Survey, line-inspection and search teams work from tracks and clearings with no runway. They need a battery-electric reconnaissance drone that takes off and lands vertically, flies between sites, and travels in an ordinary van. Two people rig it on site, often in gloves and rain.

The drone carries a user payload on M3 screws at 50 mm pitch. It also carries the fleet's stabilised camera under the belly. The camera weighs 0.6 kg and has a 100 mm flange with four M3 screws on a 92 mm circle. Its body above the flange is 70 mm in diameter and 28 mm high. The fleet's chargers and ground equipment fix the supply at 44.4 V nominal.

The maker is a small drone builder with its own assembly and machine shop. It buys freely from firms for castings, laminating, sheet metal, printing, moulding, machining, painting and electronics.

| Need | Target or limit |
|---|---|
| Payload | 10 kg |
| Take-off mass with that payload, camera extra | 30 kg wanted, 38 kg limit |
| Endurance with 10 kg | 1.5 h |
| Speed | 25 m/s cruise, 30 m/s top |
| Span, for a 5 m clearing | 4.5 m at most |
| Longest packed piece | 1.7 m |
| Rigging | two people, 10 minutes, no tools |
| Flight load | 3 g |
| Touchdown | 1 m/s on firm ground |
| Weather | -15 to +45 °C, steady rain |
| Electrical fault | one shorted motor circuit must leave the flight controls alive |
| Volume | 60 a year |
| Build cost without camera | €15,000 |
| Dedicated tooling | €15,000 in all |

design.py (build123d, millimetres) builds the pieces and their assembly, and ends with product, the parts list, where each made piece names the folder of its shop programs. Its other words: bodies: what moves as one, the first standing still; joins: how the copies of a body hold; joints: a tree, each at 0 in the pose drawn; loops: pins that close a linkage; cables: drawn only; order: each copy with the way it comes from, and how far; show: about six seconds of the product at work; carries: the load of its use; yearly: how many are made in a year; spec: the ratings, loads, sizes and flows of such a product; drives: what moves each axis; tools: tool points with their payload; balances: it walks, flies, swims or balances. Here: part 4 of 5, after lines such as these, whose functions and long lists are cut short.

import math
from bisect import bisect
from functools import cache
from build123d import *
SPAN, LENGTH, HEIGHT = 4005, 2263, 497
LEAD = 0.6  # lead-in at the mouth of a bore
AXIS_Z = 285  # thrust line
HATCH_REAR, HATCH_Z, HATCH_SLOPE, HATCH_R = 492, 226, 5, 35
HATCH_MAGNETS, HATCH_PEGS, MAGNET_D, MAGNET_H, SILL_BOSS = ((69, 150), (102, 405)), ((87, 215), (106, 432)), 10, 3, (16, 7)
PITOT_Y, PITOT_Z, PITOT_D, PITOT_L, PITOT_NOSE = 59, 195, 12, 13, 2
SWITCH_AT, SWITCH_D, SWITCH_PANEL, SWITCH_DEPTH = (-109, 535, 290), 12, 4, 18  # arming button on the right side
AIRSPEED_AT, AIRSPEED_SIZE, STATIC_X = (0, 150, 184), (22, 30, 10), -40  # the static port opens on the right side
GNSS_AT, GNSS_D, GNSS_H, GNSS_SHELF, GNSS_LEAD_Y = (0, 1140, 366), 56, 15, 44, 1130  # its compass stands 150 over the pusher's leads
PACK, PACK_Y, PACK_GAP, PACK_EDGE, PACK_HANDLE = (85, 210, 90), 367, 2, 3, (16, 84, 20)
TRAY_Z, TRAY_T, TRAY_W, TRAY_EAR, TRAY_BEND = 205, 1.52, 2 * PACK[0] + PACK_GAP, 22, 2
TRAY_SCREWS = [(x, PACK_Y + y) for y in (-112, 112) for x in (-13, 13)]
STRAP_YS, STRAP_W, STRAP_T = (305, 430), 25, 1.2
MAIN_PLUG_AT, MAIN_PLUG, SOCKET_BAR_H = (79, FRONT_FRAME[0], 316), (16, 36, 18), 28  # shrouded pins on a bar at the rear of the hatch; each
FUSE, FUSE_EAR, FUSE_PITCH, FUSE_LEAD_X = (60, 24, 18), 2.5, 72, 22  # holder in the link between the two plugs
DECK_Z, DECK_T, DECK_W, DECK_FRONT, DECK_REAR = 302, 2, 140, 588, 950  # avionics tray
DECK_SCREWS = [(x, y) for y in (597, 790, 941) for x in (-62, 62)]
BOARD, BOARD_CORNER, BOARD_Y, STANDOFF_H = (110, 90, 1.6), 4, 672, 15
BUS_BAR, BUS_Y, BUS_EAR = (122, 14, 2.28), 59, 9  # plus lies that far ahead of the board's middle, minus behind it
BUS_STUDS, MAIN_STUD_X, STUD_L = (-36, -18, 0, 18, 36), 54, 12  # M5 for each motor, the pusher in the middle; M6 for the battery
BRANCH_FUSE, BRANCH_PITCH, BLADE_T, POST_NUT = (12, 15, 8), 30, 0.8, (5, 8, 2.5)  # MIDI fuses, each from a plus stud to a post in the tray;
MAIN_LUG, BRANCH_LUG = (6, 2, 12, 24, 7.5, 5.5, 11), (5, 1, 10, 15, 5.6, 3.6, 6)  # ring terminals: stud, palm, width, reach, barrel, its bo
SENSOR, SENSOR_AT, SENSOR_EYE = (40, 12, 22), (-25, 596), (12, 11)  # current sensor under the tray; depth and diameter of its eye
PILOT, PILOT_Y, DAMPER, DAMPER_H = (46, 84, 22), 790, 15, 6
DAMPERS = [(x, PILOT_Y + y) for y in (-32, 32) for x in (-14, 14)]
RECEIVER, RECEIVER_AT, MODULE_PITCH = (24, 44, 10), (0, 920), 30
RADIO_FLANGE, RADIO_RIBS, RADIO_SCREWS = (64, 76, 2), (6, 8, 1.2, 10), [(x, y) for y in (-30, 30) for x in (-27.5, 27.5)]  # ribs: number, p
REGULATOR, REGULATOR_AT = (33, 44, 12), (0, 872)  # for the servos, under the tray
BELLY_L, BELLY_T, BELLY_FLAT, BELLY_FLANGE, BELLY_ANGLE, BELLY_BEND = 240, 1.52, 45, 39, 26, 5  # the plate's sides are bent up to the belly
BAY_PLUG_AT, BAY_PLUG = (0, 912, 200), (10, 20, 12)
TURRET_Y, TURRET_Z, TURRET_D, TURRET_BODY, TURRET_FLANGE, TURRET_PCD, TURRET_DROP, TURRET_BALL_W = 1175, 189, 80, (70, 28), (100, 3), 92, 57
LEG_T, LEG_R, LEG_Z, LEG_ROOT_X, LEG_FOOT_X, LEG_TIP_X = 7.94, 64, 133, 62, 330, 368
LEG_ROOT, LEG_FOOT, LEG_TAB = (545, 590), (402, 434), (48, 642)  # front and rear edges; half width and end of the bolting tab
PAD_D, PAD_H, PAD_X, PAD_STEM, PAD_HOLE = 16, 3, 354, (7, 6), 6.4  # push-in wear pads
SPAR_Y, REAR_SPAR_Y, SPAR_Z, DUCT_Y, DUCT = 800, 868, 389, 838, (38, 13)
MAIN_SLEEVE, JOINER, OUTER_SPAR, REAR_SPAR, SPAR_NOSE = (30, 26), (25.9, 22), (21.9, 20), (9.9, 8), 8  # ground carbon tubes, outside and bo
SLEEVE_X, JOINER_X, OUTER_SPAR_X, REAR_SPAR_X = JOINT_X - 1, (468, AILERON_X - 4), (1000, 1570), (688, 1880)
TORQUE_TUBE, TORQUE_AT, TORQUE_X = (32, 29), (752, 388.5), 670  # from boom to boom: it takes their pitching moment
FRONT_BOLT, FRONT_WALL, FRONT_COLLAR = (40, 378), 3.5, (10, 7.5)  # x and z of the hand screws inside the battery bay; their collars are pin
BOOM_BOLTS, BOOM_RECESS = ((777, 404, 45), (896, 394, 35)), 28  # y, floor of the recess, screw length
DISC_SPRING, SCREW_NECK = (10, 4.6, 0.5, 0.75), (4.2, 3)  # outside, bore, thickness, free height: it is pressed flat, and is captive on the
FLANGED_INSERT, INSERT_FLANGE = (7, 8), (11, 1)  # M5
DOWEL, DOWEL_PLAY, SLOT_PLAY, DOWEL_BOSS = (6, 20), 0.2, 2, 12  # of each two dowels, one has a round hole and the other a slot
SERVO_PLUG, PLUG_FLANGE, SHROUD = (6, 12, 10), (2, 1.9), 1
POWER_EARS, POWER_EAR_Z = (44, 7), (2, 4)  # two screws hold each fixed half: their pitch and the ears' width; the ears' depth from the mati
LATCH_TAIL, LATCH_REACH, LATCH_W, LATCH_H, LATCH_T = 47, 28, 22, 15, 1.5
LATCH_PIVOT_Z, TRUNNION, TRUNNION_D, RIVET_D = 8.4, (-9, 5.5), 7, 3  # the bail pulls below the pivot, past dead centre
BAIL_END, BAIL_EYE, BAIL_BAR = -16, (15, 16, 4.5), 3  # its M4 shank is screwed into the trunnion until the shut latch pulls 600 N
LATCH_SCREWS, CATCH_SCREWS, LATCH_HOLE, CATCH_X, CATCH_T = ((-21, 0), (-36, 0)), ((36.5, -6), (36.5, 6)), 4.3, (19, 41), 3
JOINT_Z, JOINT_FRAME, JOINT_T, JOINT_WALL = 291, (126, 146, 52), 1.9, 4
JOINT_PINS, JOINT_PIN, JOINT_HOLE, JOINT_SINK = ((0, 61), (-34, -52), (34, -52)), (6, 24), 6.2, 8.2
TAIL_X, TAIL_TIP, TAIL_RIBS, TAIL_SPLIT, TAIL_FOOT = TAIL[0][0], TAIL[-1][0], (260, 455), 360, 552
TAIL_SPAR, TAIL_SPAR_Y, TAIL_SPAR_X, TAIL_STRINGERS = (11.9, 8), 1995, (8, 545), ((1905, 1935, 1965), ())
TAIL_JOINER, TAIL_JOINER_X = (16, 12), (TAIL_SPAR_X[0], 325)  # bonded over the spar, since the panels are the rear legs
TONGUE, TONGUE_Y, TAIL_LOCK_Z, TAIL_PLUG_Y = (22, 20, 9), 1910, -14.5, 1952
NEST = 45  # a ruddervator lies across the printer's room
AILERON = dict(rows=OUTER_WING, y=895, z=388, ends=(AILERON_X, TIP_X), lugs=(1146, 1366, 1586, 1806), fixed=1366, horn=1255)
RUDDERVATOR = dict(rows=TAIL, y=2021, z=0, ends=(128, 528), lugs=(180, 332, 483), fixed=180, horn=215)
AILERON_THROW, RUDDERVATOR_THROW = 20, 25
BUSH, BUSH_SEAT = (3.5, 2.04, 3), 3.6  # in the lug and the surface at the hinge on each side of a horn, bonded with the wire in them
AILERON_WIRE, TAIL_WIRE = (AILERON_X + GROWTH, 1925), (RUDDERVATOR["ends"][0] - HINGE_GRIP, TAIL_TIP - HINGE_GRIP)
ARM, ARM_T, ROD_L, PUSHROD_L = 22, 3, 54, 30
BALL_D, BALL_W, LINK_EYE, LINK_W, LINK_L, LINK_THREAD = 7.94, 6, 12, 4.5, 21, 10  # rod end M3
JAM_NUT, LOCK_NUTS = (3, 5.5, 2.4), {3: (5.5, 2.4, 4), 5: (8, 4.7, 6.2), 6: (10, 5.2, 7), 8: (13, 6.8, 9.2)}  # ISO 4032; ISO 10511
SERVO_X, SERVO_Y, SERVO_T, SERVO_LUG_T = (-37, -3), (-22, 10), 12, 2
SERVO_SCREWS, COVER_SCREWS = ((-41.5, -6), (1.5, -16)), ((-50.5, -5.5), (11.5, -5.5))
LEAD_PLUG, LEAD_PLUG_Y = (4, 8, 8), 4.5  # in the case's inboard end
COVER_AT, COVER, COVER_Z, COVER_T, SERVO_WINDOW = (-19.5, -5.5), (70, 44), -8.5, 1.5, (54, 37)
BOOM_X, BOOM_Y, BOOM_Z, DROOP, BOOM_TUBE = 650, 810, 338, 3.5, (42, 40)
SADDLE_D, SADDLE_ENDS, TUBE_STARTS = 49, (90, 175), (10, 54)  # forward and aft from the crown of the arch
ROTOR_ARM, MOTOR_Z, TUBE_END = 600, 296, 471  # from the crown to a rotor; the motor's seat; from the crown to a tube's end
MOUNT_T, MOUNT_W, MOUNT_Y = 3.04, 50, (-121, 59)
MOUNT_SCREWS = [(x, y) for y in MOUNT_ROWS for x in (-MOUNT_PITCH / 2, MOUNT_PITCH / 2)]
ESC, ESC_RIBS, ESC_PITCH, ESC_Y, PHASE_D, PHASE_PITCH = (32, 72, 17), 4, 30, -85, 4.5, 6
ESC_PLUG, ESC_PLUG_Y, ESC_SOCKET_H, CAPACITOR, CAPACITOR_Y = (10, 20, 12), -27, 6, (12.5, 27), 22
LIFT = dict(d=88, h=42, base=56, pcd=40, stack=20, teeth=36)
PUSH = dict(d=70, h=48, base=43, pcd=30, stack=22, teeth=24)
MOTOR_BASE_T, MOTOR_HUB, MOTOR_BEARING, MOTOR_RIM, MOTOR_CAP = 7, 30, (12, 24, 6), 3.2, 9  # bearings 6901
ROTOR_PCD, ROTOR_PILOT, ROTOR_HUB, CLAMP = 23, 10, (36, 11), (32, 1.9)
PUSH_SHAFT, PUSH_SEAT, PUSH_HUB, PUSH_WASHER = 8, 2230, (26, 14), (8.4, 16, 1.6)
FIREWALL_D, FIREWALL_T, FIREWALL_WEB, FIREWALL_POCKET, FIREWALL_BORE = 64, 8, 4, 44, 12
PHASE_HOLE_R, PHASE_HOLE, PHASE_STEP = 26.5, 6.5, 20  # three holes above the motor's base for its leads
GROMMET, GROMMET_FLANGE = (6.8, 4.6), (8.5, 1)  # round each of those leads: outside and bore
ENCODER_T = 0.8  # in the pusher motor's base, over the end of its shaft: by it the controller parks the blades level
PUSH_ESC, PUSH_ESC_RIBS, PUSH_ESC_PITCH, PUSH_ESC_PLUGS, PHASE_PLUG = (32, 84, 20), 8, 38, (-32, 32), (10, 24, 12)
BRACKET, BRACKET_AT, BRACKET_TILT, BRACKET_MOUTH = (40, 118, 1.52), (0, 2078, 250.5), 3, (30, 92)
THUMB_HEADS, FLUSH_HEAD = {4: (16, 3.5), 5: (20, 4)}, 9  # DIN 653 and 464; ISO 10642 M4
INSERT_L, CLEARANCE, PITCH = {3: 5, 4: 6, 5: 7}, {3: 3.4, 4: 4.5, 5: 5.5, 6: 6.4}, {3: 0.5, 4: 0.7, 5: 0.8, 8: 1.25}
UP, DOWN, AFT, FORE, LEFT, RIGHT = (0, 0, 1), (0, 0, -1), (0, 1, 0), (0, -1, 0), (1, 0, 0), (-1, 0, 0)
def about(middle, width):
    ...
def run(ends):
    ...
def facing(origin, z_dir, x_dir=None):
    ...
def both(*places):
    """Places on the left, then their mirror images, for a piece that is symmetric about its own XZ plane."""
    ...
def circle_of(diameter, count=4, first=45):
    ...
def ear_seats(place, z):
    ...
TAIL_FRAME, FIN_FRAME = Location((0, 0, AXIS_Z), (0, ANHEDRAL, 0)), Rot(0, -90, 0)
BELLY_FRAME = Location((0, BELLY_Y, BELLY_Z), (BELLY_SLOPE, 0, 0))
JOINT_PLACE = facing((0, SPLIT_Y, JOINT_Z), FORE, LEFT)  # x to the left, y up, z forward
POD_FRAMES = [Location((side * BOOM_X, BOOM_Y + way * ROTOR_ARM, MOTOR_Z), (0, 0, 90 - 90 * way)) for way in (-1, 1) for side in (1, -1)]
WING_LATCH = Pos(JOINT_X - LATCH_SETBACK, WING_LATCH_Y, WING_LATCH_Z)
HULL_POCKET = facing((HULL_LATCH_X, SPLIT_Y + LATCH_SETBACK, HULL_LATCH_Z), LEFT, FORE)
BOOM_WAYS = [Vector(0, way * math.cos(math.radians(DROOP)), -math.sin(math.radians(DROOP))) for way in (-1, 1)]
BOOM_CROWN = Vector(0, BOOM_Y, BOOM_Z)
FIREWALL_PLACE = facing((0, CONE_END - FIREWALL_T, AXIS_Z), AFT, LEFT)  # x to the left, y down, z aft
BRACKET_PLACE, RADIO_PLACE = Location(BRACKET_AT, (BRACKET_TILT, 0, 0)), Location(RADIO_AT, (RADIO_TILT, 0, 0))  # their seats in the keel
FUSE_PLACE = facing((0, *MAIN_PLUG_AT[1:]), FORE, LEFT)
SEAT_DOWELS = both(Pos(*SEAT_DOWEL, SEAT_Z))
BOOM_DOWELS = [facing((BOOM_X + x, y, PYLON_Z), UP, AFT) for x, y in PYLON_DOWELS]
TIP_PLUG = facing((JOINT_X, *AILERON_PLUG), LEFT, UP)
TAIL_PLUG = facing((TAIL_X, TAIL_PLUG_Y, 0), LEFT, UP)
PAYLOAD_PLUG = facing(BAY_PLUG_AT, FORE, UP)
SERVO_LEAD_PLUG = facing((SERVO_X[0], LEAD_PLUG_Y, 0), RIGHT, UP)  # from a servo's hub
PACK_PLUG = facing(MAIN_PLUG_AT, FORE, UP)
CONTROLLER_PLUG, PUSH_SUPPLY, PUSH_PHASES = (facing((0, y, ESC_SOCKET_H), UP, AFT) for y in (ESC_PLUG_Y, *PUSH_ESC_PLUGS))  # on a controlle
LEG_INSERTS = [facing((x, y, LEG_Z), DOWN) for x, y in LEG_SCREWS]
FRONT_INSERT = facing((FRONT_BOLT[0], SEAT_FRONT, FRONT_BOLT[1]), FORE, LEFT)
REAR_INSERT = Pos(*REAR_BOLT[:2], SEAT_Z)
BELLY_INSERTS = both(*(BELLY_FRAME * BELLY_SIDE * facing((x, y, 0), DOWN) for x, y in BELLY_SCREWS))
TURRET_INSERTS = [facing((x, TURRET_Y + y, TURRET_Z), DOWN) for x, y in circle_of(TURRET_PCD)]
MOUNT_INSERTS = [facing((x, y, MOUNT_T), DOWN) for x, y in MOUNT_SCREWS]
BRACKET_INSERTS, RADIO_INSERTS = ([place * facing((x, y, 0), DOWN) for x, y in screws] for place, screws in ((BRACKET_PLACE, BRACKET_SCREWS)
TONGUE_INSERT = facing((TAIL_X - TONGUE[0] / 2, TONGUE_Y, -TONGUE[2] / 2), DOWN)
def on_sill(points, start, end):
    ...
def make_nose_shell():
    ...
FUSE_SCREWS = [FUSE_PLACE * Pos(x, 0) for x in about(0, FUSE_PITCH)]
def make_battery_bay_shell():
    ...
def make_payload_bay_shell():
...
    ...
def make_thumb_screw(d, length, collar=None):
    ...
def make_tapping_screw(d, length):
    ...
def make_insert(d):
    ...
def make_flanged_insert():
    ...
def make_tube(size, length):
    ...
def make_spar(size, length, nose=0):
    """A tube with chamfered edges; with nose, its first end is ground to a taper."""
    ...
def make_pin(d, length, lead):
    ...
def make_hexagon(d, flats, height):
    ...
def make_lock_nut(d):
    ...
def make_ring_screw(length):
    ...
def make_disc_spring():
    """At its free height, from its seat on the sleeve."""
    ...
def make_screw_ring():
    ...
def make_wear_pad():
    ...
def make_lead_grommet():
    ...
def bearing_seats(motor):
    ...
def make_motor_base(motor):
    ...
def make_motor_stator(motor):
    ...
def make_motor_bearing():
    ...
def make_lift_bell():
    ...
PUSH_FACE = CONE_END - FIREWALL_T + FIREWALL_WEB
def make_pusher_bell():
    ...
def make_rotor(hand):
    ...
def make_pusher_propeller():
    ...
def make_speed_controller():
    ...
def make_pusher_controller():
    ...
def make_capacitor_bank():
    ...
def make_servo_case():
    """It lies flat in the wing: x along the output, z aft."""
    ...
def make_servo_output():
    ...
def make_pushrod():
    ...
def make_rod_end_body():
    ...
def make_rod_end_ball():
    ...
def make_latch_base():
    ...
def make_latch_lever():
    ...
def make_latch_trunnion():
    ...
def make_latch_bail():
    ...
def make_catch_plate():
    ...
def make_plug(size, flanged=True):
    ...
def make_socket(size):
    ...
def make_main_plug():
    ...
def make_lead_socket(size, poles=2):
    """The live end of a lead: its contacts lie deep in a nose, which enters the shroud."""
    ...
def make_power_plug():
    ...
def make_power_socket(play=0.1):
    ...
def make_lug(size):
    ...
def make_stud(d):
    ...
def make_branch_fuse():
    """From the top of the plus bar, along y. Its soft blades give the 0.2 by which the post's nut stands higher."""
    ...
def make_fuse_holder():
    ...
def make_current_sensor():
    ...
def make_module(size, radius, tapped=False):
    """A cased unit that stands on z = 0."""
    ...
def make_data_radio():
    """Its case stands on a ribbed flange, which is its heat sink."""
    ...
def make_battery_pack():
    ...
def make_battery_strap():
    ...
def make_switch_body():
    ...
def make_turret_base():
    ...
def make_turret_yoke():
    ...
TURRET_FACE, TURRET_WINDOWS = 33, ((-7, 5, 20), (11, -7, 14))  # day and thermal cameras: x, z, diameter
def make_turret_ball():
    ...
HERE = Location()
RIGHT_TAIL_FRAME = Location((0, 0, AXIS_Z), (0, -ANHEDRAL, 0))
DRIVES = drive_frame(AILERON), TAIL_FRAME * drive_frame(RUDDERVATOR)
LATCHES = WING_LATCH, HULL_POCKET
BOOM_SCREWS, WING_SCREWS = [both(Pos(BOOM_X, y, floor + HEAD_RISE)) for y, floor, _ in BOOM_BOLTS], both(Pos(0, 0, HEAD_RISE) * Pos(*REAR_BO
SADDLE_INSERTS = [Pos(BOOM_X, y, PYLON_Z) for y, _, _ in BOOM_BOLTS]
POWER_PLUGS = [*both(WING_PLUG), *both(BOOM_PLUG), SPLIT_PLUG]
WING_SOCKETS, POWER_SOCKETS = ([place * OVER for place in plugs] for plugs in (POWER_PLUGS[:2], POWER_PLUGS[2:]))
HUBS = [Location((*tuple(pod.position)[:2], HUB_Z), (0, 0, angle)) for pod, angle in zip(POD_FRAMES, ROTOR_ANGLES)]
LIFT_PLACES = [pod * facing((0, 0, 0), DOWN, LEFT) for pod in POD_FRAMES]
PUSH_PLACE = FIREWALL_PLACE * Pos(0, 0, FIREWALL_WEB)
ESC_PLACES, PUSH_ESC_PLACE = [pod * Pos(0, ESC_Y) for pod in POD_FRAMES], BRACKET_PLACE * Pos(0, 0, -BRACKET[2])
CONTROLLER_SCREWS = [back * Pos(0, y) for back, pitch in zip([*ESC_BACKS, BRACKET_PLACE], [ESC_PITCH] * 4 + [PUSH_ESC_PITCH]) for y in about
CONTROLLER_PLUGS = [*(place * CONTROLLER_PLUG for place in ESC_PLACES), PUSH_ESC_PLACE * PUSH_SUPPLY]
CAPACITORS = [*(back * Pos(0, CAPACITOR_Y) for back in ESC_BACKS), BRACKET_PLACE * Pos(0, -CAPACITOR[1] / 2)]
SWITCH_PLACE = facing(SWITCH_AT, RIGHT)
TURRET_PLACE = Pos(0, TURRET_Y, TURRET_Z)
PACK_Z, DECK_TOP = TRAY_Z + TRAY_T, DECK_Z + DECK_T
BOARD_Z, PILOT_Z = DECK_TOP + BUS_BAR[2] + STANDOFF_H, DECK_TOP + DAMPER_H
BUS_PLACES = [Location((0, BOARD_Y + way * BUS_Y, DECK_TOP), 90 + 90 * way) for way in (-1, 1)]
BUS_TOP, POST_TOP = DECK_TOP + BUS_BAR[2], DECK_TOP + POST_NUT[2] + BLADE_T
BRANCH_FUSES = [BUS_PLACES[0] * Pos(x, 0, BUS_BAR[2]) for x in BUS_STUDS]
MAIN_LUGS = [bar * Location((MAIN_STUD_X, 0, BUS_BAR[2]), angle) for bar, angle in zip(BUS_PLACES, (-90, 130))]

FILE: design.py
BRANCH_LUGS = ([Location((x, y, POST_TOP), 90 - math.copysign(45, x) if x else 90) for x, y in FUSE_POSTS],
               [Location((x, BOARD_Y + BUS_Y, BUS_TOP), 90 - math.copysign(45, x) if x else -90) for x in BUS_STUDS])
BALL_X = ARM_T + BALL_W / 2
BALLS = [facing((BALL_X, y, -ARM), way, UP) for y, way in ((0, FORE), (ROD_L, AFT))]


def on_each(frames, *places):
    return [frame * place for frame in frames for place in places]


def on_drives(*places):
    """Left aileron, left ruddervator, right aileron, right ruddervator."""
    return both(*on_each(DRIVES, *places))


def on_latches(*places):
    """Left wing, left side of the fuselage, right wing, right side."""
    return both(*on_each(LATCHES, *places))


def at(points, z, way=UP):
    return [facing((x, y, z), way) for x, y in points]


def along_span(x, y, z=SPAR_Z):
    return facing((x, y, z), LEFT)


def boom_tubes(k):
    return both(facing(Vector(BOOM_X, 0, 0) + BOOM_CROWN + BOOM_WAYS[k] * TUBE_STARTS[k], BOOM_WAYS[k], LEFT))


if __name__ == "__main__":
    joint_frame, saddle, front_pod, rear_pod = make_joint_frame(), make_boom_saddle(), make_front_pod(), make_rear_pod()
    battery_tray, damper = make_battery_tray(), make_damper()
    hull_latch_plate, hull_backing, wing_latch_plate, wing_backing = make_hull_latch_plate(), make_hull_catch_backing(), make_wing_latch_plate(), make_wing_catch_backing()
    motor_plate, rotor_clamp, horn, servo_cover = make_motor_plate(), make_rotor_clamp(), make_control_horn(), make_servo_cover()
    aileron_wire, tail_wire = make_aileron_hinge_wire(), make_tail_hinge_wire()
    joiner, tail_joiner, tail_spar = make_spar(JOINER, run(JOINER_X), SPAR_NOSE), make_spar(TAIL_JOINER, run(TAIL_JOINER_X)), make_spar(TAIL_SPAR, run(TAIL_SPAR_X))
    outer_spar, rear_spar = make_spar(OUTER_SPAR, run(OUTER_SPAR_X)), make_spar(REAR_SPAR, run(REAR_SPAR_X), SPAR_NOSE)
    front_tube, rear_tube = (make_boom_tube(TUBE_END - start) for start in TUBE_STARTS)
    lift_base, lift_stator, lift_bell, bearing = make_motor_base(LIFT), make_motor_stator(LIFT), make_lift_bell(), make_motor_bearing()
    clockwise, anticlockwise, lift_controller = make_rotor(-1), make_rotor(1), make_speed_controller()
    servo_case, servo_output, rod_end, ball, pushrod = make_servo_case(), make_servo_output(), make_rod_end_body(), make_rod_end_ball(), make_pushrod()
    latch_base, latch_lever, trunnion, latch_bail, catch = make_latch_base(), make_latch_lever(), make_latch_trunnion(), make_latch_bail(), make_catch_plate()
    main_plug, main_socket, controller_plug, lead_plug = make_main_plug(), make_lead_socket(MAIN_PLUG), make_lead_socket(ESC_PLUG), make_plug(LEAD_PLUG, False)
    bus_bar, main_lug, branch_lug, branch_fuse, post_nut = make_bus_bar(), make_lug(MAIN_LUG), make_lug(BRANCH_LUG), make_branch_fuse(), make_hexagon(*POST_NUT)
    main_stud, main_nut, stud, stud_nut = make_stud(MAIN_LUG[0]), make_lock_nut(MAIN_LUG[0]), make_stud(BRANCH_LUG[0]), make_lock_nut(BRANCH_LUG[0])
    capacitors, dowel, bush, grommet = make_capacitor_bank(), make_pin(*DOWEL, LEAD), make_spar(BUSH[:2], BUSH[2]), make_lead_grommet()
    power_plug, power_socket, servo_plug, servo_socket = make_power_plug(), make_power_socket(), make_plug(SERVO_PLUG), make_socket(SERVO_PLUG)
    wing_socket = make_power_socket(play=0)
    pack, strap, standoff, wear_pad = make_battery_pack(), make_battery_strap(), make_hexagon(3, 5.5, STANDOFF_H), make_wear_pad()
    magnet, joint_pin, jam_nut = make_pin(MAGNET_D, MAGNET_H, 0.15), make_pin(*JOINT_PIN, LEAD), make_hexagon(*JAM_NUT)
    insert_m3, insert_m4, insert_m5 = (make_insert(d) for d in (3, 4, 5))
    m3x6, m3x8, m4x8, m4x10, m4x12, m5x14 = (make_button_screw(*size) for size in ((3, 6), (3, 8), (4, 8), (4, 10), (4, 12), (5, 14)))
    front_boom_screw, rear_boom_screw = (make_ring_screw(length) for _, _, length in BOOM_BOLTS)
    screw_ring, disc_spring, flanged_insert, ball_nut = make_screw_ring(), make_disc_spring(), make_flanged_insert(), make_lock_nut(3)
    front_sleeve, rear_sleeve, wing_sleeve = make_front_boom_sleeve(), make_rear_boom_sleeve(), make_wing_screw_sleeve()
    ball_screw, rotor_screw, flush_screw = make_cap_screw(14), make_cap_screw(20), make_countersunk_screw(10)
    front_hand_screw, rear_hand_screw, tail_hand_screw = make_thumb_screw(5, 10, FRONT_COLLAR), make_ring_screw(30), make_thumb_screw(4, 16)
    tapping, small_tapping = make_tapping_screw(2.9, 9.5), make_tapping_screw(2.2, 6.5)
    sill = on_sill(HATCH_MAGNETS, 0, HATCH_REAR)

    assembly = Compound(children=[
        HERE * make_battery_bay_shell(),  # Battery bay shell-1
        HERE * make_nose_shell(),  # Nose shell-1
        HERE * make_payload_bay_shell(),  # Payload bay shell-1
        HERE * make_camera_bay_shell(),  # Camera bay shell-1
        HERE * make_joint_collar(),  # Joint collar-1
        HERE * make_tail_boom(),  # Tail boom-1
        HERE * make_tail_cone(),  # Tail cone-1
        HERE * make_hatch_front(),  # Hatch front-1
        HERE * make_hatch_rear(),  # Hatch rear-1
        *[place * Pos(0, 0, -MAGNET_H) * magnet for place in sill],  # Sill magnet
        *[place * magnet for place in sill],  # Hatch magnet
        *[JOINT_PLACE * Pos(0, 0, z) * joint_frame for z in (0, -JOINT_T)],  # Joint frame
        *[JOINT_PLACE * place * joint_pin for place in at(JOINT_PINS, -JOINT_PIN[1] / 2)],  # Joint pin
        *[place * hull_latch_plate for place in both(HULL_POCKET)],  # Hull latch plate
        *[place * hull_backing for place in both(HULL_POCKET)],  # Hull catch backing
        Pos(0, PITOT_Y, PITOT_Z) * make_pitot_head(),  # Pitot head-1
        HERE * make_landing_bow(),  # Landing bow-1
        *[place * insert_m5 for place in LEG_INSERTS],  # Leg insert
        *[place * Pos(0, 0, LEG_T) * m5x14 for place in LEG_INSERTS],  # Leg screw
        *[place * wear_pad for place in both(Pos(PAD_X, sum(LEG_FOOT) / 2, PAD_H), Pos(*TAIL_PAD))],  # Wear pad
        BELLY_FRAME * make_payload_plate(),  # Payload plate-1
        *[place * insert_m4 for place in BELLY_INSERTS],  # Payload insert
        *[place * Pos(0, 0, BELLY_T) * m4x8 for place in BELLY_INSERTS],  # Payload screw
        PAYLOAD_PLUG * make_socket(BAY_PLUG),  # Payload socket-1
        TURRET_PLACE * make_turret_base(),  # Turret base-1
        TURRET_PLACE * make_turret_yoke(),  # Turret yoke-1
        TURRET_PLACE * Pos(0, 0, -TURRET_DROP) * make_turret_ball(),  # Turret ball-1
        TURRET_PLACE * facing((TURRET_WINDOWS[0][0], 1 - TURRET_FACE, TURRET_WINDOWS[0][1] - TURRET_DROP), AFT) * make_pin(TURRET_WINDOWS[0][2], 2, 0.3),  # Day window-1
        TURRET_PLACE * facing((TURRET_WINDOWS[1][0], 1 - TURRET_FACE, TURRET_WINDOWS[1][1] - TURRET_DROP), AFT) * make_pin(TURRET_WINDOWS[1][2], 2, 0.3),  # Thermal window-1
        *[place * insert_m3 for place in TURRET_INSERTS],  # Turret insert
        *[place * Pos(0, 0, TURRET_FLANGE[1]) * m3x8 for place in TURRET_INSERTS],  # Turret screw

        Pos(0, PACK_Y, TRAY_Z) * battery_tray,  # Battery tray-1
        *[place * tapping for place in at(TRAY_SCREWS, PACK_Z) + at(DECK_SCREWS, DECK_TOP)],  # Tray screw
        *[place * pack for place in both(Pos((PACK[0] + PACK_GAP) / 2, PACK_Y, PACK_Z))],  # Battery pack
        *[Pos(0, y, TRAY_Z) * strap for y in STRAP_YS],  # Battery strap
        FUSE_PLACE * make_fuse_holder(),  # Main fuse-1
        *[place * Pos(0, 0, FUSE_EAR) * tapping for place in FUSE_SCREWS],  # Fuse screw
        *[place * main_plug for place in both(PACK_PLUG)],  # Main plug
        *[place * main_socket for place in both(PACK_PLUG)],  # Main socket
        SWITCH_PLACE * make_switch_body(),  # Arming switch body-1
        SWITCH_PLACE * Pos(0, 0, -4) * make_pin(SWITCH_D - 3, 5.8, 0.3),  # Arming switch button-1
        SWITCH_PLACE * Pos(0, 0, -SWITCH_PANEL - 3) * make_hexagon(SWITCH_D, 14, 3),  # Arming switch nut-1
        Pos(0, 0, DECK_Z) * make_avionics_tray(),  # Avionics tray-1
        *[place * bus_bar for place in BUS_PLACES],  # Bus bar
        *[place * stud for place in on_each(BUS_PLACES, *[Pos(x, 0) for x in BUS_STUDS])],  # Bus stud
        *[place * Pos(MAIN_STUD_X, 0) * main_stud for place in BUS_PLACES],  # Main stud
        *[place * main_lug for place in MAIN_LUGS],  # Main lug
        *[place * Pos(0, 0, MAIN_LUG[1]) * main_nut for place in MAIN_LUGS],  # Main nut
        *[place * m5x14 for place in at(FUSE_POSTS, DECK_Z, DOWN)],  # Fuse post
        *[place * post_nut for place in at(FUSE_POSTS, DECK_TOP)],  # Post nut
        *[place * branch_fuse for place in BRANCH_FUSES],  # Branch fuse
        *[place * Pos(0, 0, BLADE_T) * stud_nut for place in BRANCH_FUSES],  # Fuse nut
        *[place * branch_lug for pole in BRANCH_LUGS for place in pole],  # Branch lug
        *[place * Pos(0, 0, BRANCH_LUG[1]) * stud_nut for pole in BRANCH_LUGS for place in pole],  # Lug nut
        Pos(*SENSOR_AT, DECK_Z) * make_current_sensor(),  # Current sensor-1
        *[place * m3x6 for place in at(SENSOR_SCREWS, DECK_TOP)],  # Sensor screw
        *[place * standoff for place in at(STANDOFFS, DECK_TOP + BUS_BAR[2])],  # Standoff
        *[place * m3x8 for place in at(STANDOFFS, DECK_Z, DOWN)],  # Standoff screw
        Pos(0, BOARD_Y, BOARD_Z) * make_power_board(),  # Power board-1
        *[place * m3x6 for place in at(STANDOFFS, BOARD_Z + BOARD[2])],  # Board screw
        *[place * damper for place in at(DAMPERS, DECK_TOP)],  # Damper
        Pos(0, PILOT_Y, PILOT_Z) * make_module(PILOT, 5),  # Autopilot-1
        RADIO_PLACE * make_data_radio(),  # Data radio-1
        *[place * insert_m3 for place in RADIO_INSERTS],  # Radio insert
        *[place * Pos(0, 0, RADIO_FLANGE[2]) * m3x6 for place in RADIO_INSERTS],  # Radio screw
        Pos(*RECEIVER_AT, DECK_TOP) * make_module(RECEIVER, 3, tapped=True),  # Command receiver-1
        facing((*REGULATOR_AT, DECK_Z), DOWN, LEFT) * make_module(REGULATOR, 3, tapped=True),  # Servo regulator-1
        *[place * m3x6 for place in at(MODULE_SCREWS[:2], DECK_Z, DOWN) + at(MODULE_SCREWS[2:], DECK_TOP)],  # Module screw
        Pos(*GNSS_AT) * make_pin(GNSS_D, GNSS_H, 2),  # Satellite receiver-1
        Pos(*AIRSPEED_AT) * make_module(AIRSPEED_SIZE, 3),  # Airspeed sensor-1
        *[place * wing_socket for place in WING_SOCKETS],  # Wing socket
        *[place * power_socket for place in POWER_SOCKETS],  # Power socket
        *[place * power_plug for place in POWER_PLUGS],  # Power plug
        *[seat * small_tapping for place in POWER_SOCKETS for seat in ear_seats(place, POWER_EAR_Z[0])],  # Socket screw
        *[seat * small_tapping for place in POWER_PLUGS for seat in ear_seats(place, POWER_EAR_Z[0])],  # Plug screw
        *[place * servo_socket for place in both(TIP_PLUG, TAIL_FRAME * TAIL_PLUG)],  # Servo socket
        *[place * servo_plug for place in both(TIP_PLUG, TAIL_FRAME * TAIL_PLUG)],  # Servo plug

        HERE * make_wing_root(),  # Wing root-1
        HERE * make_wing_root_fairing(),  # Wing root fairing-1
        along_span(-SLEEVE_X, SPAR_Y) * make_spar(MAIN_SLEEVE, 2 * SLEEVE_X),  # Main sleeve-1
        along_span(-TORQUE_X, *TORQUE_AT) * make_spar(TORQUE_TUBE, 2 * TORQUE_X),  # Torque tube-1
        *[place * Pos(0, 0, -DOWEL[1] / 2) * dowel for place in SEAT_DOWELS],  # Seat dowel
        *[place * flanged_insert for place in both(FRONT_INSERT) + both(REAR_INSERT)],  # Wing insert
        *[place * front_hand_screw for place in both(FRONT_INSERT)],  # Front hand screw
        *[place * wing_sleeve for place in both(REAR_INSERT)],  # Wing screw sleeve
        *[place * rear_hand_screw for place in WING_SCREWS],  # Rear hand screw
        *[place * screw_ring for place in WING_SCREWS],  # Wing screw ring
        *[place * disc_spring for place in WING_SCREWS],  # Wing screw spring
        HERE * make_left_inner_panel(),  # Left inner panel-1
        HERE * make_right_inner_panel(),  # Right inner panel-1
        HERE * make_left_boom_panel(),  # Left boom panel-1
        HERE * make_right_boom_panel(),  # Right boom panel-1
        HERE * make_left_outer_root(),  # Left outer root-1
        HERE * make_right_outer_root(),  # Right outer root-1
        HERE * make_left_servo_panel(),  # Left servo panel-1
        HERE * make_right_servo_panel(),  # Right servo panel-1
        HERE * make_left_outer_panel(),  # Left outer panel-1
        HERE * make_right_outer_panel(),  # Right outer panel-1
        HERE * make_left_wing_tip(),  # Left wing tip-1
        HERE * make_right_wing_tip(),  # Right wing tip-1
        HERE * make_left_inner_aileron(),  # Left inner aileron-1
        HERE * make_right_inner_aileron(),  # Right inner aileron-1
        HERE * make_left_outer_aileron(),  # Left outer aileron-1
        HERE * make_right_outer_aileron(),  # Right outer aileron-1
        *[place * joiner for place in both(along_span(JOINER_X[0], SPAR_Y))],  # Joiner
        *[place * outer_spar for place in both(along_span(OUTER_SPAR_X[0], SPAR_Y))],  # Outer spar
        *[place * rear_spar for place in both(along_span(REAR_SPAR_X[0], REAR_SPAR_Y))],  # Rear spar
        *[place * aileron_wire for place in both(along_span(AILERON_WIRE[0], AILERON["y"], AILERON["z"]))],  # Aileron hinge wire
        *[place * small_tapping for place in both(KEEPERS[0], TAIL_FRAME * KEEPERS[1])],  # Hinge screw
        *[place * bush for place in both(*bush_places(AILERON), *on_each([TAIL_FRAME], *bush_places(RUDDERVATOR)))],  # Hinge bush
        *[place * wing_latch_plate for place in both(WING_LATCH)],  # Wing latch plate
        *[place * wing_backing for place in both(WING_LATCH)],  # Wing catch backing
        *[place * latch_base for place in on_latches(HERE)],  # Latch base
        *[place * latch_lever for place in on_latches(HERE)],  # Latch lever
        *[place * trunnion for place in on_latches(HERE)],  # Latch trunnion

        *[place * latch_bail for place in on_latches(HERE)],  # Latch bail
        *[place * catch for place in on_latches(HERE)],  # Catch plate
        *[place * m4x10 for place in on_latches(*at(LATCH_SCREWS, LATCH_T))],  # Latch screw
        *[place * m4x12 for place in on_latches(*at(CATCH_SCREWS, CATCH_T))],  # Catch screw

        TAIL_FRAME * make_left_tail_root(),  # Left tail root-1
        RIGHT_TAIL_FRAME * make_right_tail_root(),  # Right tail root-1
        TAIL_FRAME * make_left_tail_foot(),  # Left tail foot-1
        RIGHT_TAIL_FRAME * make_right_tail_foot(),  # Right tail foot-1
        TAIL_FRAME * Rot(0, 0, -NEST) * make_left_ruddervator(),  # Left ruddervator-1
        RIGHT_TAIL_FRAME * Rot(0, 0, NEST) * make_right_ruddervator(),  # Right ruddervator-1
        *[place * tail_joiner for place in both(TAIL_FRAME * along_span(TAIL_JOINER_X[0], TAIL_SPAR_Y, 0))],  # Tail joiner
        *[place * tail_spar for place in both(TAIL_FRAME * along_span(TAIL_SPAR_X[0], TAIL_SPAR_Y, 0))],  # Tail spar
        *[place * tail_wire for place in both(TAIL_FRAME * along_span(TAIL_WIRE[0], RUDDERVATOR["y"], 0))],  # Tail hinge wire
        *[place * insert_m4 for place in both(TAIL_FRAME * TONGUE_INSERT)],  # Tail insert
        *[place * tail_hand_screw for place in both(TAIL_FRAME * facing((TAIL_X - TONGUE[0] / 2, TONGUE_Y, TAIL_LOCK_Z), DOWN))],  # Tail hand screw
        *[place * servo_case for place in on_drives(facing((0, 0, 0), AFT, LEFT))],  # Servo case
        *[place * servo_output for place in on_drives(HERE)],  # Servo output
        *[place * lead_plug for place in on_drives(SERVO_LEAD_PLUG)],  # Servo lead plug
        *[place * small_tapping for place in on_drives(*at(SERVO_SCREWS, -SERVO_LUG_T / 2, DOWN))],  # Servo screw
        *[place * servo_cover for place in on_drives(facing((0, 0, COVER_Z - COVER_T / 2), AFT, LEFT))],  # Servo cover
        *[place * small_tapping for place in on_drives(*at(COVER_SCREWS, COVER_Z - COVER_T, DOWN))],  # Cover screw
        *[place * horn for place in on_drives(Location((ARM_T / 2, ROD_L, 0), (0, 0, 90)))],  # Control horn
        *[place * rod_end for place in on_drives(*BALLS)],  # Rod end
        *[place * ball for place in on_drives(*BALLS)],  # Rod end ball
        *[place * ball_screw for place in on_drives(*[facing((ARM_T + BALL_W, y, -ARM), LEFT) for y in (0, ROD_L)])],  # Ball screw
        *[place * ball_nut for place in on_drives(*[facing((0, y, -ARM), RIGHT) for y in (0, ROD_L)])],  # Ball nut
        *[place * pushrod for place in on_drives(facing((BALL_X, (ROD_L + PUSHROD_L) / 2, -ARM), AFT))],  # Pushrod
        *[place * jam_nut for place in on_drives(*on_each(BALLS, Pos(0, 0, -LINK_L - JAM_NUT[2])))],  # Jam nut

        *[Pos(x, 0, 0) * saddle for x in (BOOM_X, -BOOM_X)],  # Boom saddle
        *[place * front_tube for place in boom_tubes(0)],  # Front boom tube
        *[place * rear_tube for place in boom_tubes(1)],  # Rear boom tube
        *[place * front_pod for place in POD_FRAMES[:2]],  # Front pod
        *[place * rear_pod for place in POD_FRAMES[2:]],  # Rear pod
        *[place * flanged_insert for place in both(*SADDLE_INSERTS)],  # Saddle insert
        *[place * front_sleeve for place in both(SADDLE_INSERTS[0])],  # Front boom sleeve
        *[place * rear_sleeve for place in both(SADDLE_INSERTS[1])],  # Rear boom sleeve
        *[place * Pos(0, 0, -DOWEL[1] / 2) * dowel for place in both(*BOOM_DOWELS)],  # Saddle dowel
        *[place * front_boom_screw for place in BOOM_SCREWS[0]],  # Front boom screw
        *[place * screw_ring for place in BOOM_SCREWS[0]],  # Front screw ring
        *[place * disc_spring for place in BOOM_SCREWS[0]],  # Front screw spring
        *[place * rear_boom_screw for place in BOOM_SCREWS[1]],  # Rear boom screw
        *[place * screw_ring for place in BOOM_SCREWS[1]],  # Rear screw ring
        *[place * disc_spring for place in BOOM_SCREWS[1]],  # Rear screw spring
        *[place * insert_m3 for place in on_each(POD_FRAMES, *MOUNT_INSERTS)],  # Pod insert
        *[place * motor_plate for place in POD_FRAMES],  # Motor plate
        *[place * m3x8 for place in on_each(POD_FRAMES, *at(MOUNT_SCREWS, 0, DOWN))],  # Plate screw
        *[place * lift_base for place in LIFT_PLACES],  # Lift motor base
        *[place * lift_stator for place in LIFT_PLACES],  # Lift motor stator
        *[place * bearing for place in on_each(LIFT_PLACES, *[Pos(0, 0, z) for z in bearing_seats(LIFT)])],  # Lift motor bearing
        *[place * lift_bell for place in on_each(HUBS, facing((0, 0, LIFT["h"]), DOWN, LEFT))],  # Lift motor bell
        *[place * m4x8 for place in on_each(POD_FRAMES, *at(circle_of(LIFT["pcd"]), MOUNT_T))],  # Motor screw
        *[place * lift_controller for place in ESC_PLACES],  # Speed controller
        *[place * m3x8 for place in CONTROLLER_SCREWS],  # Controller screw
        *[place * controller_plug for place in CONTROLLER_PLUGS],  # Controller plug
        *[place * capacitors for place in CAPACITORS],  # Capacitor bank
        *[place * clockwise for place in on_each(HUBS[::3], Pos(0, 0, -ROTOR_HUB[1] / 2))],  # Clockwise rotor
        *[place * anticlockwise for place in on_each(HUBS[1:3], Pos(0, 0, -ROTOR_HUB[1] / 2))],  # Anticlockwise rotor
        *[place * rotor_clamp for place in on_each(HUBS, Pos(0, 0, -ROTOR_HUB[1] - CLAMP[1]))],  # Rotor clamp
        *[place * rotor_screw for place in on_each(HUBS, *at(circle_of(ROTOR_PCD), -ROTOR_HUB[1] - CLAMP[1], DOWN))],  # Rotor screw

        FIREWALL_PLACE * make_firewall(),  # Firewall-1
        *[place * m3x8 for place in FIREWALL_SEATS],  # Firewall screw
        *[FIREWALL_PLACE * Pos(x, y, FIREWALL_T) * grommet for x, y in FIREWALL_PHASES],  # Lead grommet
        PUSH_ESC_PLACE * make_controller_bracket(),  # Controller bracket-1
        *[place * insert_m3 for place in BRACKET_INSERTS],  # Bracket insert
        *[place * Pos(0, 0, BRACKET[2]) * m3x6 for place in BRACKET_INSERTS],  # Bracket screw
        PUSH_ESC_PLACE * make_pusher_controller(),  # Pusher controller-1
        PUSH_ESC_PLACE * PUSH_PHASES * make_lead_socket(PHASE_PLUG, 3),  # Phase plug-1
        PUSH_PLACE * make_motor_base(PUSH),  # Pusher motor base-1
        PUSH_PLACE * make_motor_stator(PUSH),  # Pusher motor stator-1
        PUSH_PLACE * make_pin(MOTOR_BEARING[1], ENCODER_T, 0.1),  # Pusher motor encoder-1
        *[PUSH_PLACE * Pos(0, 0, z) * bearing for z in bearing_seats(PUSH)],  # Pusher motor bearing
        PUSH_PLACE * make_pusher_bell(),  # Pusher motor bell-1
        *[FIREWALL_PLACE * place * flush_screw for place in at(circle_of(PUSH["pcd"]), 0, DOWN)],  # Pusher screw
        facing((0, PUSH_SEAT + PUSH_HUB[1] / 2, AXIS_Z), FORE, LEFT) * make_pusher_propeller(),  # Pusher propeller-1
        facing((0, PUSH_SEAT + PUSH_HUB[1], AXIS_Z), AFT) * make_tube(PUSH_WASHER[1::-1], PUSH_WASHER[2]),  # Propeller washer-1
        facing((0, PUSH_SEAT + PUSH_HUB[1] + PUSH_WASHER[2], AXIS_Z), AFT) * make_lock_nut(PUSH_SHAFT),  # Propeller nut-1
    ])


# ======== The product ========

YEARLY = 60
SIDES = (("Left", 1), ("Right", -1))
ROTORS = ("front left rotor", "front right rotor", "rear left rotor", "rear right rotor")
ROTOR_COPIES, ROTOR_HANDS = ("Clockwise rotor-1", "Anticlockwise rotor-1", "Anticlockwise rotor-2", "Clockwise rotor-2"), (-1, 1, 1, -1)
SURFACES = ("left aileron", "left ruddervator", "right aileron", "right ruddervator")
FLAPS = [[f"{side} {name}-1" for name in names] for side, _ in SIDES for names in (("inner aileron", "outer aileron"), ("ruddervator",))]
THROWS = (AILERON_THROW, RUDDERVATOR_THROW) * 2
WING_LENGTHS = ("inner panel", "boom panel", "outer root", "servo panel", "outer panel", "wing tip")
PRINTED = ["Nose shell", "Battery bay shell", "Payload bay shell", "Camera bay shell", "Joint collar", "Tail boom", "Tail cone", "Hatch front", "Hatch rear",
           "Wing root", "Wing root fairing", "Boom saddle", "Front pod", "Rear pod",
           *(f"{side} {name}" for side, _ in SIDES for name in (*WING_LENGTHS, "inner aileron", "outer aileron", "tail root", "tail foot", "ruddervator"))]
CARBON = 1.55e-3  # grams a cubic millimetre
LIFT_MOTOR = "brushless outrunner motor 8120, 140 KV, 12S 80 A 3500 W, two bearings 6901"
PUSH_MOTOR = "brushless outrunner motor 6322, 170 KV, 12S 65 A 2900 W, two bearings 6901, magnetic encoder, shaft M8"
SERVO = "digital wing servo 12 mm, steel gears 300:1, two bearings, magnetic sensor, O-ring, 7.4 V 2.5 A, 1.1 N m at stall, with arm"
TURRET = "camera gimbal 80 mm with brushless servo motor and encoder in pan and tilt, slip ring, day and thermal cameras, 12 V 15 W"
LATCH, ROD_END = "adjustable toggle latch 75 x 22, M4 bail, safety catch, screw holes accessible, black steel, 1600 N", "female rod end M3, right-hand, bore 3, 1.7 kN"
SWITCH = "sealed arming switch M12, latching, 2 A"


def xyz(point):
    return [round(value, 4) for value in Vector(point)]


def spot(place, point=(0, 0, 0)):
    return xyz((place * Pos(*point)).position)


def heading(place, way=UP):
    return xyz((place * Pos(*way)).position - place.position)


def copies(name, count, group=0):
    """The group-th run of count copies."""
    return [f"{name}-{group * count + k}" for k in range(1, count + 1)]


def made(name, material, finish, **more):
    return {name: {"folder": name.lower().replace(" ", "_"), "material": material, "finish": finish, **more}}


def bought(name, material, finish, grams, *threads, **more):
    return {"bought": name, "material": material, "finish": finish, "grams": grams, **({"threads": list(threads)} if threads else {}), **more}


def standard(size, *names, **more):
    return {name: {"bought": size, **more} for name in names}


def thread(d, start, end, male=False):
    return {"male": male, "d": d, "pitch": PITCH[d], "from": xyz(start), "to": xyz(end)}


def carbon_tube(size, length, how="ends chamfered", finish="black"):
    grams = round(math.pi / 4 * (size[0] ** 2 - size[1] ** 2) * length * CARBON)
    return bought(f"roll-wrapped carbon tube {size[0]} x {size[1]}, {length} long, {how}", "carbon fibre", finish, grams)


def hand_screw(d, length, grams, form="low"):
    name = f"knurled thumb screw M{d} x {length}, {form}, head {THUMB_HEADS[d][0]} x {THUMB_HEADS[d][1]}, with nylon patch"
    return bought(name, "stainless steel 303", "stainless steel", grams, thread(d, (0, 0, 0), (0, 0, -length), male=True))


def ring_screw(screw_name, where, length, grams):
    name = f"hand screw M5 x {length} with folding ring, captive disc spring and nylon patch"
    return {screw_name: bought(name, "stainless steel 303", "blackened steel", grams, thread(5, (0, 0, -SCREW_NECK[1]), (0, 0, -length), male=True)),
            f"{where} screw ring": bought(name, "stainless steel 304", "stainless steel", 0.8),
            f"{where} screw spring": bought(name, "stainless steel 301", "stainless steel", 0.2, flexible=True)}


def base_threads(motor):
    return [thread(4, (x, y, 0), (x, y, MOTOR_BASE_T - 0.4)) for x, y in circle_of(motor["pcd"])]


MODULE_THREADS = [thread(3, (0, y, 0), (0, y, 6)) for y in about(0, MODULE_PITCH)]
PIECES = {
    **{name: piece for printed in PRINTED for name, piece in made(printed, "PA12", "white paint").items()},
    **made("Landing bow", "aluminium 7075-T6", "white paint"),
    **made("Joint frame", "aluminium 6061-T6", "black anodised"),
    **made("Hull latch plate", "aluminium 6061-T6", "black anodised"),
    **made("Hull catch backing", "aluminium 6061-T6", "black anodised"),
    **made("Wing latch plate", "aluminium 6061-T6", "black anodised"),
    **made("Wing catch backing", "aluminium 6061-T6", "black anodised"),
    **made("Firewall", "aluminium 6061-T6", "black anodised"),
    **made("Pitot head", "aluminium 6061-T6", "black anodised"),
    **made("Motor plate", "aluminium 6061-T6", "black anodised"),
    **made("Rotor clamp", "aluminium 6061-T6", "black anodised"),
    **made("Control horn", "aluminium 6061-T6", "aluminium"),
    **made("Payload plate", "aluminium 6061-T6", "white paint"),
    **made("Battery tray", "aluminium 5052-H32", "aluminium"),
    **made("Controller bracket", "aluminium 5052-H32", "aluminium"),
    **made("Bus bar", "copper", "tin"),
    **made("Avionics tray", "phenolic laminate", "brown plastic"),
    **made("Servo cover", "ABS", "white plastic"),
    **made("Damper", "foam", "dark grey foam"),
    **made("Aileron hinge wire", "stainless steel 304", "stainless steel"),
    **made("Tail hinge wire", "stainless steel 304", "stainless steel"),
    **made("Front boom sleeve", "stainless steel 304", "stainless steel"),
    **made("Rear boom sleeve", "stainless steel 304", "stainless steel"),
    **made("Wing screw sleeve", "stainless steel 304", "stainless steel"),
    **made("Power board", "FR4", "green"),
    "Main sleeve": carbon_tube(MAIN_SLEEVE, 2 * SLEEVE_X, "half its plies at 45 degrees, ends chamfered"),
    "Torque tube": carbon_tube(TORQUE_TUBE, 2 * TORQUE_X, "plies at 45 degrees, ends chamfered"),
    "Joiner": carbon_tube(JOINER, run(JOINER_X), "one end tapered"),
    "Outer spar": carbon_tube(OUTER_SPAR, run(OUTER_SPAR_X)),
    "Rear spar": carbon_tube(REAR_SPAR, run(REAR_SPAR_X), "one end tapered"),
    "Tail joiner": carbon_tube(TAIL_JOINER, run(TAIL_JOINER_X)),
    "Tail spar": carbon_tube(TAIL_SPAR, run(TAIL_SPAR_X)),
    "Front boom tube": carbon_tube(BOOM_TUBE, TUBE_END - TUBE_STARTS[0], "ends notched in line", "white paint"),
    "Rear boom tube": carbon_tube(BOOM_TUBE, TUBE_END - TUBE_STARTS[1], "ends notched in line", "white paint"),
    "Lift motor base": bought(LIFT_MOTOR, "aluminium 7075", "black anodised", 62, *base_threads(LIFT)),
    "Lift motor stator": bought(LIFT_MOTOR, "copper on silicon steel", "copper", 325),
    "Lift motor bearing": bought(LIFT_MOTOR, "bearing steel", "steel", 10),
    "Lift motor bell": bought(LIFT_MOTOR, "aluminium and steel", "black anodised", 185, *(thread(3, (x, y, LIFT["h"]), (x, y, LIFT["h"] - 8)) for x, y in circle_of(ROTOR_PCD))),
    "Pusher motor base": bought(PUSH_MOTOR, "aluminium 7075", "black anodised", 50, *base_threads(PUSH)),
    "Pusher motor stator": bought(PUSH_MOTOR, "copper on silicon steel", "copper", 290),
    "Pusher motor encoder": bought(PUSH_MOTOR, "FR4", "green", 1),
    "Pusher motor bearing": bought(PUSH_MOTOR, "bearing steel", "steel", 10),
    "Pusher motor bell": bought(PUSH_MOTOR, "aluminium and steel", "black anodised", 220, thread(PUSH_SHAFT, (0, 0, LENGTH - PUSH_FACE), (0, 0, PUSH_SEAT - PUSH_FACE + 10), male=True)),
    "Clockwise rotor": bought("carbon propeller 26 x 8.5 in, clockwise", "carbon fibre", "#2b2b2d plastic", 72),
    "Anticlockwise rotor": bought("carbon propeller 26 x 8.5 in, anticlockwise", "carbon fibre", "#2b2b2d plastic", 72),
    "Pusher propeller": bought("carbon pusher propeller 20 x 13 in", "carbon fibre", "#2b2b2d plastic", 65),
    "Speed controller": bought("brushless speed controller 12S 80 A, 100 A for 10 s, sensorless, with brake", "aluminium", "black anodised", 85,
                               *(thread(3, (0, y, 0), (0, y, -8)) for y in about(0, ESC_PITCH))),
    "Pusher controller": bought("sealed brushless speed controller 12S 80 A, with encoder input and propeller parking", "aluminium", "black anodised", 100,
                                *(thread(3, (0, y, 0), (0, y, -8)) for y in about(0, PUSH_ESC_PITCH))),
    "Controller plug": bought("keyed latching cable plug with socket contacts, 2 x 90 A and 2 signal", "PA6", "yellow plastic", 6),
    "Phase plug": bought("keyed latching cable plug with socket contacts, 3 x 90 A and 6 signal", "PA6", "yellow plastic", 8),
    "Capacitor bank": bought("low-ESR capacitor pack 2 x 470 uF 63 V, sleeved, with leads", "aluminium", "black plastic", 12),
    "Servo lead plug": bought("keyed latching servo plug, 3 x 5 A", "PA6", "black plastic", 0.5),
    "Hinge bush": bought("plain bush 2 x 3.5 x 3", "brass C360", "brass", 0.16),
    "Servo case": bought(SERVO, "aluminium", "red anodised", 34),
    "Servo output": bought(SERVO, "aluminium and steel", "black anodised", 4, thread(3, (ARM_T, 0, -ARM), (0, 0, -ARM))),
    "Rod end": bought(ROD_END, "zinc steel", "zinc steel", 4.5, thread(3, (0, 0, -LINK_L), (0, 0, LINK_THREAD - LINK_L))),
    "Rod end ball": bought(ROD_END, "bearing steel", "chrome", 1.5),
    "Latch base": bought(LATCH, "steel", "blackened steel", 12.3),
    "Latch lever": bought(LATCH, "steel", "blackened steel", 18.5),
    "Latch trunnion": bought(LATCH, "steel", "blackened steel", 4.6, thread(4, (TRUNNION[0] + TRUNNION_D / 2, 0, TRUNNION[1]), (TRUNNION[0] - TRUNNION_D / 2, 0, TRUNNION[1]))),
    "Latch bail": bought(LATCH, "steel", "stainless steel", 7.6, thread(4, (LATCH_REACH - BAIL_EYE[0] - 3, 0, TRUNNION[1]), (BAIL_END, 0, TRUNNION[1]), male=True)),
    "Catch plate": bought("catch plate 22 wide for toggle latch 75, black steel, 1600 N", "steel", "blackened steel", 12.8),
    "Turret base": bought(TURRET, "aluminium", "grey paint", 170),
    "Turret yoke": bought(TURRET, "aluminium", "grey paint", 150),
    "Turret ball": bought(TURRET, "aluminium", "grey paint", 277),
    "Day window": bought(TURRET, "glass", "#14202c plastic", 1.5),
    "Thermal window": bought(TURRET, "germanium", "#14202c plastic", 1.5),
    "Battery pack": bought("lithium-ion battery pack 6S 22.2 V 40 Ah 280 A, 400 A for 30 s, with charge protection, thermistor, balance socket and handle",
                           "lithium cells", "#30343a plastic", 3400),
    "Battery strap": bought("hook-and-loop battery strap 25 x 600", "webbing", "red fabric", 14, flexible=True),
    "Main fuse": bought("bolt-down cube fuse 300 A 58 V in its covered holder", "PA6", "black plastic", 45),
    "Branch fuse": bought("bolt-down fuse MIDI 70 A 70 V, M5, breaks 2500 A", "PA6 and tinned copper", "brown plastic", 4),
    "Main plug": bought("keyed anti-spark battery connector 200 A, 400 A for 30 s, panel plug with shrouded pins", "PA6", "red plastic", 20),
    "Main socket": bought("keyed anti-spark battery connector 200 A, 400 A for 30 s, finger-safe cable socket", "PA6", "red plastic", 20),
    "Main lug": bought("bare ring terminal 16 mm2, M6", "copper, tinned", "tin", 4.9),
    "Branch lug": bought("bare ring terminal 4 to 6 mm2, M5", "copper, tinned", "tin", 1.6),
    "Current sensor": bought("Hall current sensor 400 A, 5 V 0.1 W", "PA6", "blue plastic", 18, *(thread(3, (x, 0, 0), (x, 0, -6)) for x in about(0, MODULE_PITCH))),
    "Power socket": bought("keyed blind-mate panel socket, 4 x 90 A and 8 signal contacts that float 1 mm in it", "PA6", "yellow plastic", 14),
    "Wing socket": bought("keyed latching cable socket, 4 x 90 A and 8 signal contacts that float 1 mm in it", "PA6", "yellow plastic", 14),
    "Power plug": bought("keyed blind-mate panel plug with latch ramps, 4 x 90 A and 8 signal contacts", "PA6", "yellow plastic", 14),
    "Payload socket": bought("keyed panel socket, 2 x 15 A and 6 signal contacts", "PA6", "yellow plastic", 4),
    "Servo socket": bought("keyed blind-mate servo socket, 3 x 5 A contacts that float 1 mm in it", "PA6", "green plastic", 1.5),
    "Servo plug": bought("keyed blind-mate servo plug, 3 x 5 A", "PA6", "green plastic", 1.5),
    "Arming switch body": bought(SWITCH, "stainless steel 304", "stainless steel", 5, {"male": True, "d": SWITCH_D, "pitch": 0.75, "from": [0, 0, 0], "to": [0, 0, -12]}),
    "Arming switch button": bought(SWITCH, "stainless steel 304", "stainless steel", 0.8),
    "Arming switch nut": bought(SWITCH, "nickel brass", "nickel", 1.1, {"male": False, "d": SWITCH_D, "pitch": 0.75, "from": [0, 0, 0], "to": [0, 0, 3]}),
    "Autopilot": bought("autopilot 5 V 4 W, three inertial sensors, two barometers, 14 outputs", "aluminium", "orange anodised", 80),
    "Data radio": bought("video and data radio 1.4 GHz with built-in antenna and ribbed heat-sink flange, 12 V 8 W", "aluminium", "grey anodised", 115),
    "Command receiver": bought("command receiver 900 MHz with built-in antenna, 5 V 0.5 W", "ABS", "black plastic", 14, *MODULE_THREADS),
    "Servo regulator": bought("switching servo regulator 12S to 7.4 V 15 A, fused", "aluminium", "blue anodised", 30, *MODULE_THREADS),
    "Satellite receiver": bought("satellite receiver with compass, 5 V 0.6 W", "ABS", "black plastic", 45),
    "Airspeed sensor": bought("differential airspeed sensor, 5 V 0.1 W", "ABS", "black plastic", 8),
    "Standoff": bought(f"brass board spacer M3 x {STANDOFF_H}, tapped through", "brass", "brass", 2.6, thread(3, (0, 0, 0), (0, 0, STANDOFF_H))),
    "Front hand screw": hand_screw(5, 10, 15.4, f"with collar {FRONT_COLLAR[0]} x {FRONT_COLLAR[1]}"),
    "Tail hand screw": hand_screw(4, 16, 6.8),
    **ring_screw("Rear hand screw", "Wing", 30, 8.5),
    **ring_screw("Front boom screw", "Front", BOOM_BOLTS[0][2], 10.8),
    **ring_screw("Rear boom screw", "Rear", BOOM_BOLTS[1][2], 9.3),
    **{name: bought(f"flanged heat-set insert M5 x {FLANGED_INSERT[1]}, flange {INSERT_FLANGE[0]} x {INSERT_FLANGE[1]}", "brass", "brass", 1.8,
                    thread(5, (0, 0, 0), (0, 0, -FLANGED_INSERT[1]))) for name in ("Wing insert", "Saddle insert")},
    "Lead grommet": bought(f"push-in silicone sleeve grommet for a {PHASE_HOLE} hole, bore {GROMMET[1]}", "silicone rubber", "black rubber", 0.2),
    "Wear pad": bought(f"push-in polyurethane rubber foot {PAD_D} x {PAD_H}, ribbed stem {PAD_STEM[0]} x {PAD_STEM[1]}", "polyurethane rubber", "white rubber", 0.9),
    **standard(f"MAGNET {MAGNET_D}x{MAGNET_H}", "Sill magnet", "Hatch magnet"),
    **standard("ISO2338 6x24", "Joint pin"),
    **standard("ISO2338 6x20", "Seat dowel", "Saddle dowel"),
    **standard(f"STUD M5x{STUD_L}", "Bus stud"),
    **standard(f"STUD M6x{STUD_L}", "Main stud"),
    **standard("ISO7040 M5", "Lug nut", "Fuse nut"),
    **standard("ISO7040 M6", "Main nut"),
    **standard("ISO4035 M5", "Post nut"),
    **standard("INSERT M3x5", "Pod insert", "Turret insert", "Radio insert", "Bracket insert"),
    **standard("INSERT M4x6", "Payload insert", "Tail insert"),
    **standard("INSERT M5x7", "Leg insert"),
    **standard("ISO7380 M3x6", "Board screw", "Module screw", "Sensor screw", "Bracket screw", "Radio screw"),
    **standard("ISO7380 M3x8", "Turret screw", "Plate screw", "Controller screw", "Standoff screw"),
    **standard("ISO7380 M3x8", "Firewall screw", finish="stainless steel"),
    **standard("ISO7380 M4x10", "Latch screw", finish="blackened steel"),
    **standard("ISO7380 M4x12", "Catch screw", finish="blackened steel"),
    **standard("ISO7380 M4x8", "Payload screw", "Motor screw"),
    **standard("ISO7380 M5x14", "Leg screw", "Fuse post"),
    **standard("ISO4762 M3x14", "Ball screw"),
    **standard("ISO4762 M3x20", "Rotor screw", finish="blackened steel"),
    **standard("ISO10642 M4x10", "Pusher screw"),
    **standard("TAPPING 2.9x9.5", "Tray screw", "Fuse screw"),
    **standard("TAPPING 2.2x6.5", "Servo screw", "Cover screw", "Hinge screw", "Socket screw", "Plug screw"),
    **standard(f"ROD M3x{PUSHROD_L}", "Pushrod"),
    **standard("ISO4032 M3", "Jam nut"),
    **standard("ISO10511 M3", "Ball nut"),
    **standard("ISO7089 M8", "Propeller washer", finish="blackened steel"),
    **standard("ISO7040 M8", "Propeller nut", finish="blackened steel"),
}

# ---- Bodies, joints and drives
BODIES = {"airframe": ["Battery bay shell-1"],
          "pusher": ["Pusher motor bell-1", "Pusher propeller-1", "Propeller washer-1", "Propeller nut-1"],
          "camera yoke": ["Turret yoke-1"], "camera": ["Turret ball-1", "Day window-1", "Thermal window-1"]}
JOINTS, DRIVEN, LOOPS = [], [], []


def hinge(name, on, moves, point, axis, limits=None):
    return {"name": name, "type": "hinge", "on": on, "moves": moves, "at": xyz(point), "axis": xyz(axis), **({"range": limits} if limits else {})}


def drive(joint, fixed, moving, rated, peak, speed):
    return {"joint": joint, "by": [fixed, moving], "rated": rated, "peak": peak, "speed": speed, "brake": False}


for k, name in enumerate(ROTORS):
    BODIES[name] = [f"Lift motor bell-{k + 1}", ROTOR_COPIES[k], f"Rotor clamp-{k + 1}", *copies("Rotor screw", 4, k)]
    JOINTS.append(hinge(name, "airframe", name, spot(HUBS[k], (0, 0, LIFT["h"] / 2)), UP))
    DRIVEN.append(drive(name, f"Lift motor base-{k + 1}", f"Lift motor bell-{k + 1}", 3.4, 5.4, 5400 * 6))
JOINTS.append(hinge("pusher", "airframe", "pusher", spot(PUSH_PLACE, (0, 0, PUSH["h"] / 2)), AFT))
DRIVEN.append(drive("pusher", "Pusher motor base-1", "Pusher motor bell-1", 2, 3.5, 7000 * 6))
for k, (name, place, throw) in enumerate(zip(SURFACES, on_drives(HERE), THROWS)):
    hub, pivot, arm_ball, horn_ball = (on_drives(Pos(*point))[k].position for point in ((0, 0, 0), (0, ROD_L, 0), (BALL_X, 0, -ARM), (BALL_X, ROD_L, -ARM)))
    axis = Vector(heading(place, LEFT)) * (1 if k < 2 else -1)  # positive lifts the trailing edge
    BODIES[name] = [*FLAPS[k], *copies("Hinge bush", 2, 2 * k + 1), f"Control horn-{k + 1}", f"Rod end ball-{2 * k + 2}", f"Ball screw-{2 * k + 2}", f"Ball nut-{2 * k + 2}"]
    BODIES[f"{name} arm"] = [f"Servo output-{k + 1}", f"Rod end ball-{2 * k + 1}", f"Ball screw-{2 * k + 1}", f"Ball nut-{2 * k + 1}"]
    BODIES[f"{name} rod"] = [f"Pushrod-{k + 1}", *copies("Rod end", 2, k), *copies("Jam nut", 2, k)]
    JOINTS += [hinge(f"{name} servo", "airframe", f"{name} arm", hub, axis, [-throw, throw]),
               hinge(f"{name} rod", f"{name} arm", f"{name} rod", arm_ball, axis),  # both ends of the rod are balls, which work in one plane
               hinge(name, "airframe", name, pivot, axis, [-throw, throw])]
    LOOPS.append({"between": [f"{name} rod", name], "at": xyz(horn_ball), "axis": xyz(axis)})
    DRIVEN.append(drive(f"{name} servo", f"Servo case-{k + 1}", f"Servo output-{k + 1}", 0.4, 1.1, 400))
JOINTS += [hinge("camera pan", "airframe", "camera yoke", spot(TURRET_PLACE), UP),
           hinge("camera tilt", "camera yoke", "camera", spot(TURRET_PLACE, (0, 0, -TURRET_DROP)), RIGHT, [-100, 20])]
DRIVEN += [drive("camera pan", "Turret base-1", "Turret yoke-1", 0.15, 0.3, 60), drive("camera tilt", "Turret yoke-1", "Turret ball-1", 0.15, 0.3, 60)]


# ---- Joins
def joined(how, host, *guests):
    return [[guest, host, how] for guest in guests]


def bonded_in_line(*names):
    return [[a, b, "glue"] for a, b in zip(names, names[1:])]


JOINS = [
    *bonded_in_line("Nose shell-1", "Battery bay shell-1", "Payload bay shell-1", "Camera bay shell-1", "Joint frame-1"),
    *bonded_in_line("Joint frame-2", "Joint collar-1", "Tail boom-1", "Tail cone-1"),
    *joined("glue", "Nose shell-1", "Pitot head-1", *copies("Sill magnet", 2)),
    *joined("glue", "Battery bay shell-1", *copies("Main plug", 2), *copies("Sill magnet", 2, 1)),
    *joined("glue", "Payload bay shell-1", "Payload socket-1", *copies("Seat dowel", 2)),
    *joined("glue", "Camera bay shell-1", *copies("Hull catch backing", 2)),
    *joined("glue", "Joint collar-1", *copies("Joint pin", 3), *copies("Hull latch plate", 2)),
    *joined("glue", "Hatch front-1", "Hatch rear-1", *copies("Hatch magnet", 2)), *joined("glue", "Hatch rear-1", *copies("Hatch magnet", 2, 1)),
    *([sill, hatch, "magnet"] for sill, hatch in zip(copies("Sill magnet", 4), copies("Hatch magnet", 4))),
    *joined("glue", "Wing root-1", "Wing root fairing-1", "Main sleeve-1", "Torque tube-1"), *joined("glue", "Wing root fairing-1", *copies("Wing screw sleeve", 2)),
